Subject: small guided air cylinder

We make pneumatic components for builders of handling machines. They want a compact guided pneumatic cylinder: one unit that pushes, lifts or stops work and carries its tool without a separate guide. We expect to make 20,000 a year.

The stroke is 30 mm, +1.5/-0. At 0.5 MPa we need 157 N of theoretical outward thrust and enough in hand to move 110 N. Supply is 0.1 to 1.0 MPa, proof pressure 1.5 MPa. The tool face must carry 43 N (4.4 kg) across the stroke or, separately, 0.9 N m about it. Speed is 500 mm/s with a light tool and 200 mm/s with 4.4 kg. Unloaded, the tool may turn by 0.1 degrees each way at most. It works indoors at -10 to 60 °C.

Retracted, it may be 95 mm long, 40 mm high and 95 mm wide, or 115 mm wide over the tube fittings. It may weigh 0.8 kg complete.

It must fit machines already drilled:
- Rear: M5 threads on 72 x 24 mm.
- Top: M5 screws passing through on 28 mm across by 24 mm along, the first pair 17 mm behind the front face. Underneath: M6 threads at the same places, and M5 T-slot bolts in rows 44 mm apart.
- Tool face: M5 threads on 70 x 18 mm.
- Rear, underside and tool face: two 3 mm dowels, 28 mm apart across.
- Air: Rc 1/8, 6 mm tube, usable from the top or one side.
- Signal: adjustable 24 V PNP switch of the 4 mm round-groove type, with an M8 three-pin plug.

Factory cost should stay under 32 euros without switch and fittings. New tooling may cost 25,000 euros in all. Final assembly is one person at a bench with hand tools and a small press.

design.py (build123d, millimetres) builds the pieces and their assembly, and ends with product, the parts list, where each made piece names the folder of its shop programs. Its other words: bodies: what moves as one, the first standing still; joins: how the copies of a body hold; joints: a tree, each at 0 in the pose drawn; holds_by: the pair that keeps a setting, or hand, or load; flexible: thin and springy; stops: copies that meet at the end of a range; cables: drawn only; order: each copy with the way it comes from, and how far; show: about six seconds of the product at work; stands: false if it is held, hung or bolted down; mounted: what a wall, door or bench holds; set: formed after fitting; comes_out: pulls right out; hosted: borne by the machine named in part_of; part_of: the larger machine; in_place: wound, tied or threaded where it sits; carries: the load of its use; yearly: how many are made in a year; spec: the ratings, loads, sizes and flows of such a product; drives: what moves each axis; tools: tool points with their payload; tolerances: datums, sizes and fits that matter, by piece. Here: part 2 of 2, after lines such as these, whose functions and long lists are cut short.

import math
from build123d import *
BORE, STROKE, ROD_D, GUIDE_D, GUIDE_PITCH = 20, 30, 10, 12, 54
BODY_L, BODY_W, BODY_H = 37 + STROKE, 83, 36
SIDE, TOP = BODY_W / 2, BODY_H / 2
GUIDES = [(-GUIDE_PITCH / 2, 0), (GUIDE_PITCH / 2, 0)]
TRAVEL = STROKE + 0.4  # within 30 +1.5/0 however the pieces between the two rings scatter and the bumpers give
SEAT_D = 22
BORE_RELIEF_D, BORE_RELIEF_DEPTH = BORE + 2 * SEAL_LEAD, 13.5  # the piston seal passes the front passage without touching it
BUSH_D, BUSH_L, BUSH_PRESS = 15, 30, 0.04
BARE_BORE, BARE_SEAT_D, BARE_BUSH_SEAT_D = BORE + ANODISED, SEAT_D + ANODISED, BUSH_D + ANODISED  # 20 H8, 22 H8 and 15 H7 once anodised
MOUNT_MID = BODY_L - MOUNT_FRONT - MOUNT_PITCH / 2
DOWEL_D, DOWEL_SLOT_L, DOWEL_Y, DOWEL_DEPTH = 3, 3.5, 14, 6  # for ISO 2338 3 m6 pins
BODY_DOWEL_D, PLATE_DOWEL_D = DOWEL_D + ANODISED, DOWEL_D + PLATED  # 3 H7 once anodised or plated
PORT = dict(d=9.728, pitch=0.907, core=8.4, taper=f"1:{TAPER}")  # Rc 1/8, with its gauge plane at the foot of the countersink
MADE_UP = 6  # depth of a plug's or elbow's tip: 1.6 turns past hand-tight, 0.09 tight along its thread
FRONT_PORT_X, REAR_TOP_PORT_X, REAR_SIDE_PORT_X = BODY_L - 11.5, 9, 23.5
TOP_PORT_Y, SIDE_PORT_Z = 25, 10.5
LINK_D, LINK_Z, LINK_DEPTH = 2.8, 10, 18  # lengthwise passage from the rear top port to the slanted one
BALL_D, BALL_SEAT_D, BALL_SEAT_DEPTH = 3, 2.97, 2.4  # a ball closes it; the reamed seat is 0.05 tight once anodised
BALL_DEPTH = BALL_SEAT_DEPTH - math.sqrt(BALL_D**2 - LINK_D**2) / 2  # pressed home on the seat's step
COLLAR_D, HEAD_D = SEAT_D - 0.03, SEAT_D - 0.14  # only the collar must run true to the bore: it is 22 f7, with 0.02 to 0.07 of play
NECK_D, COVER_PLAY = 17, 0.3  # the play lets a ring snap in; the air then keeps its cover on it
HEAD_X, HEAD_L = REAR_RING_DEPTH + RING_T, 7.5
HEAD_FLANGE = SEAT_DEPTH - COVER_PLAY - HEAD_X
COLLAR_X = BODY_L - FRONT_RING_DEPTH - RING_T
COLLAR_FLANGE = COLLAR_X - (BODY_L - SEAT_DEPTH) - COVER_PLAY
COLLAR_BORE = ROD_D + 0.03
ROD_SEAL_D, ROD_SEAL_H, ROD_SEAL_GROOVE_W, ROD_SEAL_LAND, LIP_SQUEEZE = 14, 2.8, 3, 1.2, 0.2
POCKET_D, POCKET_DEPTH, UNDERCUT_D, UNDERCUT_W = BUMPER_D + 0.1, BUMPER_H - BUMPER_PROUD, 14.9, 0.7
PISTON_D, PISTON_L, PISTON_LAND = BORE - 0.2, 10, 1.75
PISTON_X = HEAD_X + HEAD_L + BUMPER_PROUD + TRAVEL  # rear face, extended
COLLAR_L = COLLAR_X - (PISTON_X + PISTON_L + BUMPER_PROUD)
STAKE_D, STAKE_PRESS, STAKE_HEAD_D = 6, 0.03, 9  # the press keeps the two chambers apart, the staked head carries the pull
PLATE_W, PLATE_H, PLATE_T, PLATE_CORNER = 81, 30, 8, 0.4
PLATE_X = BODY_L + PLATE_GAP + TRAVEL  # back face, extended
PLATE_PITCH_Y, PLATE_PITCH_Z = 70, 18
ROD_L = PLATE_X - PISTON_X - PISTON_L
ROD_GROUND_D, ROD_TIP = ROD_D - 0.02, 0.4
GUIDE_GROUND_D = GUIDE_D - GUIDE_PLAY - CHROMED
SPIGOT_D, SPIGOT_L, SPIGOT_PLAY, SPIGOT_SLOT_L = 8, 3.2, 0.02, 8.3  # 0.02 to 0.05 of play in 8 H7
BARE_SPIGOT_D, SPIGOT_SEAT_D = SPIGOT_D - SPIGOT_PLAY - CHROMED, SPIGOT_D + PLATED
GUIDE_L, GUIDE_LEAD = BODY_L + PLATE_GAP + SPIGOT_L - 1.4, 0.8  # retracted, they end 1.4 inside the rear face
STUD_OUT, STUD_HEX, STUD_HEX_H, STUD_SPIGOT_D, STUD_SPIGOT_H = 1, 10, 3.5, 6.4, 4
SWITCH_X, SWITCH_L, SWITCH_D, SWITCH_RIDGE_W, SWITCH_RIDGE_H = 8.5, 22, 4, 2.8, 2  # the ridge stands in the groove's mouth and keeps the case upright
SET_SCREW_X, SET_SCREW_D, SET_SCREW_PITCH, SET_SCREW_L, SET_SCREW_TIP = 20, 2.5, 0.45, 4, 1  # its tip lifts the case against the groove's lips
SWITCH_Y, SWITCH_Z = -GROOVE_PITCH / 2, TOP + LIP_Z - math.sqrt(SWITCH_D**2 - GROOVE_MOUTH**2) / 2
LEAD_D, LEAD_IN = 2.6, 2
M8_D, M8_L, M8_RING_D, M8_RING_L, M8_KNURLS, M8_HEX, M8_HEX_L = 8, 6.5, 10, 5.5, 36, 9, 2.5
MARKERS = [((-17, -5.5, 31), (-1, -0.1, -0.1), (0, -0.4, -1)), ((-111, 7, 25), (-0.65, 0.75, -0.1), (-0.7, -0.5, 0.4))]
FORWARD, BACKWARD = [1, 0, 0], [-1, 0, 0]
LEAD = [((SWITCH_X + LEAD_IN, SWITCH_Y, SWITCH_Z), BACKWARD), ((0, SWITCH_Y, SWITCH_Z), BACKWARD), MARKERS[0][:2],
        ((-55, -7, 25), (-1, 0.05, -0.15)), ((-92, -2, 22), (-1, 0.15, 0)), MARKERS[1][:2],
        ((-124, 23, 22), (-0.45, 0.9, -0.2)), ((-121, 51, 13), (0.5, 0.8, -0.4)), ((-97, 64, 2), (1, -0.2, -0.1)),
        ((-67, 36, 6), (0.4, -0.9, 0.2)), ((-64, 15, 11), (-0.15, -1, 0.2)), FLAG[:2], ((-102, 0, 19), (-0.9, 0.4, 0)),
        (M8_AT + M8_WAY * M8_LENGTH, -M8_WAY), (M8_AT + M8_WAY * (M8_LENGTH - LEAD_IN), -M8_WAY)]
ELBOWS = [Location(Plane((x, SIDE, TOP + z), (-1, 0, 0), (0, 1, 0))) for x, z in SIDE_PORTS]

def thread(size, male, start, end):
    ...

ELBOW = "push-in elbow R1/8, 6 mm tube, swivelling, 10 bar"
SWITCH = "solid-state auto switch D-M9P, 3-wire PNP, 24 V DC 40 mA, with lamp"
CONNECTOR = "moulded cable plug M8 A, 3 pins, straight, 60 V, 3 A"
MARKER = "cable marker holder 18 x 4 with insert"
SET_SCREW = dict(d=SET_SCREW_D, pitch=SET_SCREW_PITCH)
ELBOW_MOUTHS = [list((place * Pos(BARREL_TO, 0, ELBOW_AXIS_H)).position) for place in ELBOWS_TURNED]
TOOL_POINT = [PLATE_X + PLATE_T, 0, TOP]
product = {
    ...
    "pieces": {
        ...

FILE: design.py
        "Elbow stud": {"bought": ELBOW, "material": "brass", "finish": "brass", "grams": 5.5, "threads": [thread(PORT, True, STUD_OUT, -MADE_UP)]},
        "Elbow body": {"bought": ELBOW, "material": "pbt", "finish": "#e6e2d8 plastic", "grams": 1.2},
        "Elbow ferrule": {"bought": ELBOW, "material": "stainless steel 304", "finish": "stainless steel", "grams": 0.2},
        "Elbow button": {"bought": ELBOW, "material": "pom", "finish": "#d0d3cc plastic", "grams": 0.3},
        "Rating label": {"bought": "self-adhesive polyester rating label 27 x 5", "material": "PET", "finish": "#b4b4b8 plastic", "grams": 0.03, "flexible": True},
        "Auto switch": {"bought": SWITCH, "material": "pbt", "finish": "#ddd6c8 plastic", "grams": 0.5,
                        "threads": [{"male": False, **SET_SCREW, "from": [SET_SCREW_X, 0, SWITCH_RIDGE_H], "to": [SET_SCREW_X, 0, -SWITCH_D / 2]}]},
        "Switch lamp": {"bought": SWITCH, "material": "PC", "finish": "#a89c94 plastic", "grams": 0.01},
        "Switch set screw": {"bought": "slotted set screw ISO 7434 M2.5x4", "material": "steel", "finish": "nickel", "grams": 0.1,
                             "threads": [thread(SET_SCREW, True, 0, -SET_SCREW_L)]},  # it comes in the switch
        "Connector body": {"bought": CONNECTOR, "material": "PVC", "finish": "black plastic", "grams": 2.2},
        "Connector ring": {"bought": CONNECTOR, "material": "brass, nickel plated", "finish": "nickel", "grams": 3, "hosted": True,
                           "threads": [thread(dict(d=M8_D, pitch=1), True, 0, M8_L)]},
        "Connector pin": {"bought": CONNECTOR, "material": "brass, gold plated", "finish": "gold", "grams": 0.07},
        "Marker holder": {"bought": MARKER, "material": "PC", "finish": "#cfcabf plastic", "grams": 0.35},
        "Marker insert": {"bought": MARKER, "material": "PA6", "finish": "white plastic", "grams": 0.1},
        "Cable tie": {"bought": "miniature nylon marker tie, 2.5 x 0.8 strap", "material": "pa66", "finish": "natural white nylon", "grams": 0.1},
        "Flag label": {"bought": "self-adhesive cable flag label 8 x 28", "material": "PET", "finish": "white plastic", "grams": 0.04, "flexible": True},
    },
    "bodies": {
        "body": ["Body-1"],
        "slide": ["Piston-1", "Piston seal-1", "Magnet-1", "Piston rod-1", "Plate-1", "Guide rod-1", "Guide rod-2",
                  "Guide bolt, thread lock-1", "Guide bolt, thread lock-2", "Plate bolt, thread lock-1"],
        "switch": ["Auto switch-1", "Switch lamp-1", "Switch set screw-1"],
        "rear elbow": ["Elbow body-1", "Elbow ferrule-1", "Elbow button-1"],
        "front elbow": ["Elbow body-2", "Elbow ferrule-2", "Elbow button-2"],
    },
    "joins": [["Guide bush-1", "Body-1", "press"], ["Guide bush-2", "Body-1", "press"], ["Steel ball-1", "Body-1", "press"],
              ["Piston rod-1", "Piston-1", "stake"], ["Magnet-1", "Piston-1", "snap"],  # the rubbery magnet is stretched over its lip
              ["Bumper-1", "Head cover-1", "snap"], ["Bumper-2", "Collar-1", "snap"], ["Rating label-1", "Body-1", "glue"],
              ["Cable tie-1", "Marker holder-1", "tie"], ["Cable tie-2", "Marker holder-2", "tie"]],  # ratchet straps round lead and holder
    "joints": [
        {"name": "stroke", "type": "slide", "on": "body", "moves": "slide", "at": [BODY_L, 0, TOP], "axis": FORWARD, "range": [-TRAVEL, 0]},
        {"name": "switch setting", "type": "slide", "on": "body", "moves": "switch", "at": [SWITCH_X, SWITCH_Y, SWITCH_Z], "axis": FORWARD,
         "range": [-SWITCH_X - SWITCH_L, BODY_L - SWITCH_X], "comes_out": True, "holds_by": ["Switch set screw-1", "Body-1"]},
        *[{"name": f"{end} elbow swivel", "type": "hinge", "on": "body", "moves": f"{end} elbow", "at": list(place.position), "axis": [0, 1, 0],
           "holds_by": [f"Elbow body-{k}", f"Elbow stud-{k}"]} for k, end, place in zip((1, 2), ("rear", "front"), ELBOWS)],
    ],
    "stops": [{"joint": "stroke", "at": 0, "between": ["Piston-1", "Bumper-2"]}, {"joint": "stroke", "at": -TRAVEL, "between": ["Piston-1", "Bumper-1"]}],
    # Outward force at 0.5 MPa and at 1.0 MPa; drawing back it gives only 118 and 236 N
    "drives": [{"joint": "stroke", "by": ["Body-1", "Piston-1"], "rated": 157, "peak": 314, "speed": 500, "brake": False}],
    "tools": [{"on": "Plate-1", "at": TOOL_POINT, "payload_kg": 4.4}],  # the 43 N that the guides bear across the stroke; so loaded, it is throttled to 200 mm/s
    "carries": [{"on": ["Plate-1"], "newtons": 43}],
    "stands": False,  # bolted to its machine in use
    "mounted": ["Body-1"],
    "part_of": "handling machine",
    # Air, 0.1 to 1.0 MPa, from the host's 5/2 valve and throttles: the rear elbow extends, the front one retracts; the host's dump valve is the stop.
    # 24 V DC, 50 mA, from the host's fused input card through the M8 plug (1 plus, 3 zero, 4 output) and this three-core lead to the auto switch.
    "cables": [{"d": LEAD_D, "finish": "black rubber", "through": [["body" if k else "switch", list(at), list(along)] for k, (at, along) in enumerate(LEAD)]}],
    "order": [
        {"put": ["Body-1"]},
        {"put": ["Steel ball-1"], "from": BACKWARD, "travel": 6},
        {"put": ["Guide bush-1", "Guide bush-2"], "from": FORWARD, "travel": 35},  # on a 12 m6 mandrel; each bore is then gauged to 12 H7
        {"group": "head", "steps": [
            {"put": ["Head cover-1"]},
            {"put": ["Gasket-1"], "from": FORWARD, "travel": 10},
            {"put": ["Bumper-1"], "from": FORWARD, "travel": 6}]},
        {"put": ["@head"], "from": BACKWARD, "travel": 16},
        {"put": ["Retaining ring-1"], "from": BACKWARD, "travel": 8},
        {"group": "piston", "steps": [
            {"put": ["Piston-1"]},
            {"put": ["Magnet-1"], "from": FORWARD, "travel": 8},
            {"put": ["Piston rod-1"], "from": FORWARD, "travel": 14},
            {"put": ["Piston seal-1"], "from": BACKWARD, "travel": 8}]},
        {"put": ["@piston"], "from": FORWARD, "travel": 30},
        {"group": "collar", "steps": [
            {"put": ["Collar-1"]},
            {"put": ["Rod seal-1"], "from": FORWARD, "travel": 8},
            {"put": ["Gasket-2"], "from": BACKWARD, "travel": 12},
            {"put": ["Bumper-2"], "from": BACKWARD, "travel": 6}]},
        {"put": ["@collar"], "from": FORWARD, "travel": 56},
        {"put": ["Retaining ring-2"], "from": FORWARD, "travel": 45},
        # A key from the rear holds each guide rod, and a spanner the piston rod, while its bolt is tightened.
        {"put": ["Guide rod-1", "Guide rod-2"], "from": FORWARD, "travel": 40},
        {"put": ["Plate-1"], "from": FORWARD, "travel": 8},
        {"put": ["Guide bolt, thread lock-1", "Guide bolt, thread lock-2"], "from": FORWARD, "travel": 20},
        {"put": ["Plate bolt, thread lock-1"], "from": FORWARD, "travel": 20},
        {"put": ["Port plug-1", "Port plug-2"], "from": [0, 0, 1], "travel": 10},
        {"put": ["Elbow stud-1", "Elbow body-1", "Elbow ferrule-1", "Elbow button-1"], "from": [0, 1, 0], "travel": 10},
        {"put": ["Elbow stud-2", "Elbow body-2", "Elbow ferrule-2", "Elbow button-2"], "from": [0, 1, 0], "travel": 10},
        {"put": ["Rating label-1"], "from": [0, -1, 0], "travel": 8},
        {"put": ["Auto switch-1", "Switch lamp-1"], "from": BACKWARD, "travel": 34},
        {"put": ["Switch set screw-1"], "from": [0, 0, 1], "travel": 8},
        {"put": ["Connector body-1", "Connector ring-1", "Connector pin-1", "Connector pin-2", "Connector pin-3"], "from": [0, 0, 1], "travel": 20},
        {"put": ["Flag label-1"], "in_place": "wound"},  # folded round the lead and stuck to itself
        {"put": ["Marker holder-1", "Marker insert-1"], "from": list(MARKERS[0][2]), "travel": 10},
        {"put": ["Marker holder-2", "Marker insert-2"], "from": list(MARKERS[1][2]), "travel": 10},
        {"put": ["Cable tie-1", "Cable tie-2"], "in_place": "tied"},
    ],
    "show": [{"move": {"stroke": -TRAVEL}, "seconds": 1.5}, {"move": {"stroke": 0}, "seconds": 1.5},
             {"move": {"stroke": -TRAVEL}, "seconds": 1.5}, {"move": {"stroke": 0}, "seconds": 1.5}],
    "tolerances": {  # on the bare pieces
        "Body": {"general": "ISO 2768-mK", "datums": [[BODY_L, 0, -SEAT_D / 2 - 2], [COLLAR_X - COLLAR_FLANGE / 2, 0, -BARE_SEAT_D / 2]], "features": [
            {"at": [0, 0, -SEAT_D / 2 - 2], "place": 0.1},
            {"at": [MOUNT_MID, 0, -BARE_BORE / 2], "size": "H8", "ra": 0.4},
            *[{"at": [x, 0, -BARE_SEAT_D / 2], "size": "H8", "ra": 1.6} for x in (HEAD_X + HEAD_FLANGE / 2, COLLAR_X - COLLAR_FLANGE / 2)],
            {"at": [BALL_DEPTH, TOP_PORT_Y, LINK_Z], "d": BALL_SEAT_D, "size": "H7"},
            *[{"at": [BODY_L - BUSH_L / 2, y, z], "d": BARE_BUSH_SEAT_D, "size": "H7", "position": 0.03} for y, z in GUIDES],
            *[{"at": at, "d": BODY_DOWEL_D, "size": "H7", "position": 0.1} for at in ([DOWEL_DEPTH / 2, DOWEL_Y, 0], [MOUNT_MID, DOWEL_Y, DOWEL_DEPTH / 2 - TOP])],
            # A slot's width is that of its round ends
            {"at": [DOWEL_DEPTH / 2, -DOWEL_Y - DOWEL_SLOT_L / 2, 0], "size": "H8", "position": 0.1},
            {"at": [MOUNT_MID, -DOWEL_Y - DOWEL_SLOT_L / 2, DOWEL_DEPTH / 2 - TOP], "size": "H8", "position": 0.1}]},
        "Plate": {"general": "ISO 2768-mK", "datums": [[0, PLATE_PITCH_Z / 2, 0], [GUIDE_PITCH / 2, SPIGOT_SEAT_D / 2, SPIGOT_L / 2], [-(GUIDE_PITCH + SPIGOT_SLOT_L) / 2, 0, SPIGOT_L / 2]],
                  "features": [
            {"at": [GUIDE_PITCH / 2, 0, SPIGOT_L / 2], "d": SPIGOT_SEAT_D, "size": "H7"},
            {"at": [DOWEL_Y, 0, PLATE_T / 2], "d": PLATE_DOWEL_D, "size": "H7", "position": 0.04},
            {"at": [-(GUIDE_PITCH + SPIGOT_SLOT_L) / 2, 0, SPIGOT_L / 2], "size": "H8"},
            {"at": [-DOWEL_Y - DOWEL_SLOT_L / 2, 0, PLATE_T / 2], "size": "H8", "position": 0.04}]},
        "Head cover": {"general": "ISO 2768-fK"},
        "Collar": {"general": "ISO 2768-fK", "datums": [[NECK_D / 2, 0, 0], [COLLAR_D / 2, 0, ROD_SEAL_LAND / 2]], "features": [
            *[{"at": [COLLAR_D / 2, 0, z], "size": "js7"} for z in (ROD_SEAL_LAND / 2, COLLAR_FLANGE - ROD_SEAL_LAND / 2)],
            {"at": [COLLAR_BORE / 2, 0, COLLAR_L - 2 * POCKET_DEPTH], "size": "H7", "position": 0.02}]},
        "Piston": {"general": "ISO 2768-fK", "features": [{"at": [STAKE_D / 2, 0, PISTON_L / 2], "size": "H7"}]},
        "Piston rod": {"general": "ISO 2768-mK", "features": [
            {"at": [ROD_GROUND_D / 2, 0, -ROD_L / 2], "size": "h7", "ra": 0.2},
            {"at": [(STAKE_D + STAKE_PRESS) / 2, 0, -ROD_L - PISTON_L / 2], "size": [-0.01, 0]}]},
        "Guide rod": {"general": "ISO 2768-mK", "datums": [[(SPIGOT_D + GUIDE_D) / 4, 0, -SPIGOT_L], [GUIDE_GROUND_D / 2, 0, -GUIDE_L / 2]], "features": [
            {"at": [GUIDE_GROUND_D / 2, 0, -GUIDE_L / 2], "size": "h6", "ra": 0.2},
            {"at": [BARE_SPIGOT_D / 2, 0, -SPIGOT_L / 2], "size": "h7", "position": 0.03}]},
    },
    "spec": {
        "grams": 690,  # 650 g bare; 40 g for elbows, switch and lead is an estimate
        "volts": 24,
        "celsius": [-10, 60],
        "work": [{"drive": "stroke", "by": "fluid", "out": "stroke", "travel": TRAVEL, "newtons": 110, "rated": 157}],
        "loads": [{"on": "Plate-1", "newtons": 43, "way": [0, 0, -1], "at": TOOL_POINT},
                  {"on": "Plate-1", "newtons": 26, "way": [0, 0, -1], "at": [PLATE_X + PLATE_T, PLATE_PITCH_Y / 2, TOP]},  # 0.9 N m about the stroke
                  {"joint": "stroke", "newtons": 314}, {"in": "Body-1", "bar": 15}],  # full working pressure, and proof pressure
        "mates": [["Body-1", "Rc1/8"], ["Body-1", "M5"], ["Body-1", "M6"], ["Plate-1", "M5"]],
        "flows": [{"of": "air", "bar": 10, "in": ELBOW_MOUTHS[0], "out": [PISTON_X - STROKE / 2, 0, TOP], "bore": 2.5},
                  {"of": "air", "bar": 10, "in": ELBOW_MOUTHS[1], "out": [FRONT_PORT_X, 0, TOP + (BORE_RELIEF_D + NECK_D) / 4], "bore": 2.5}],
    },
}
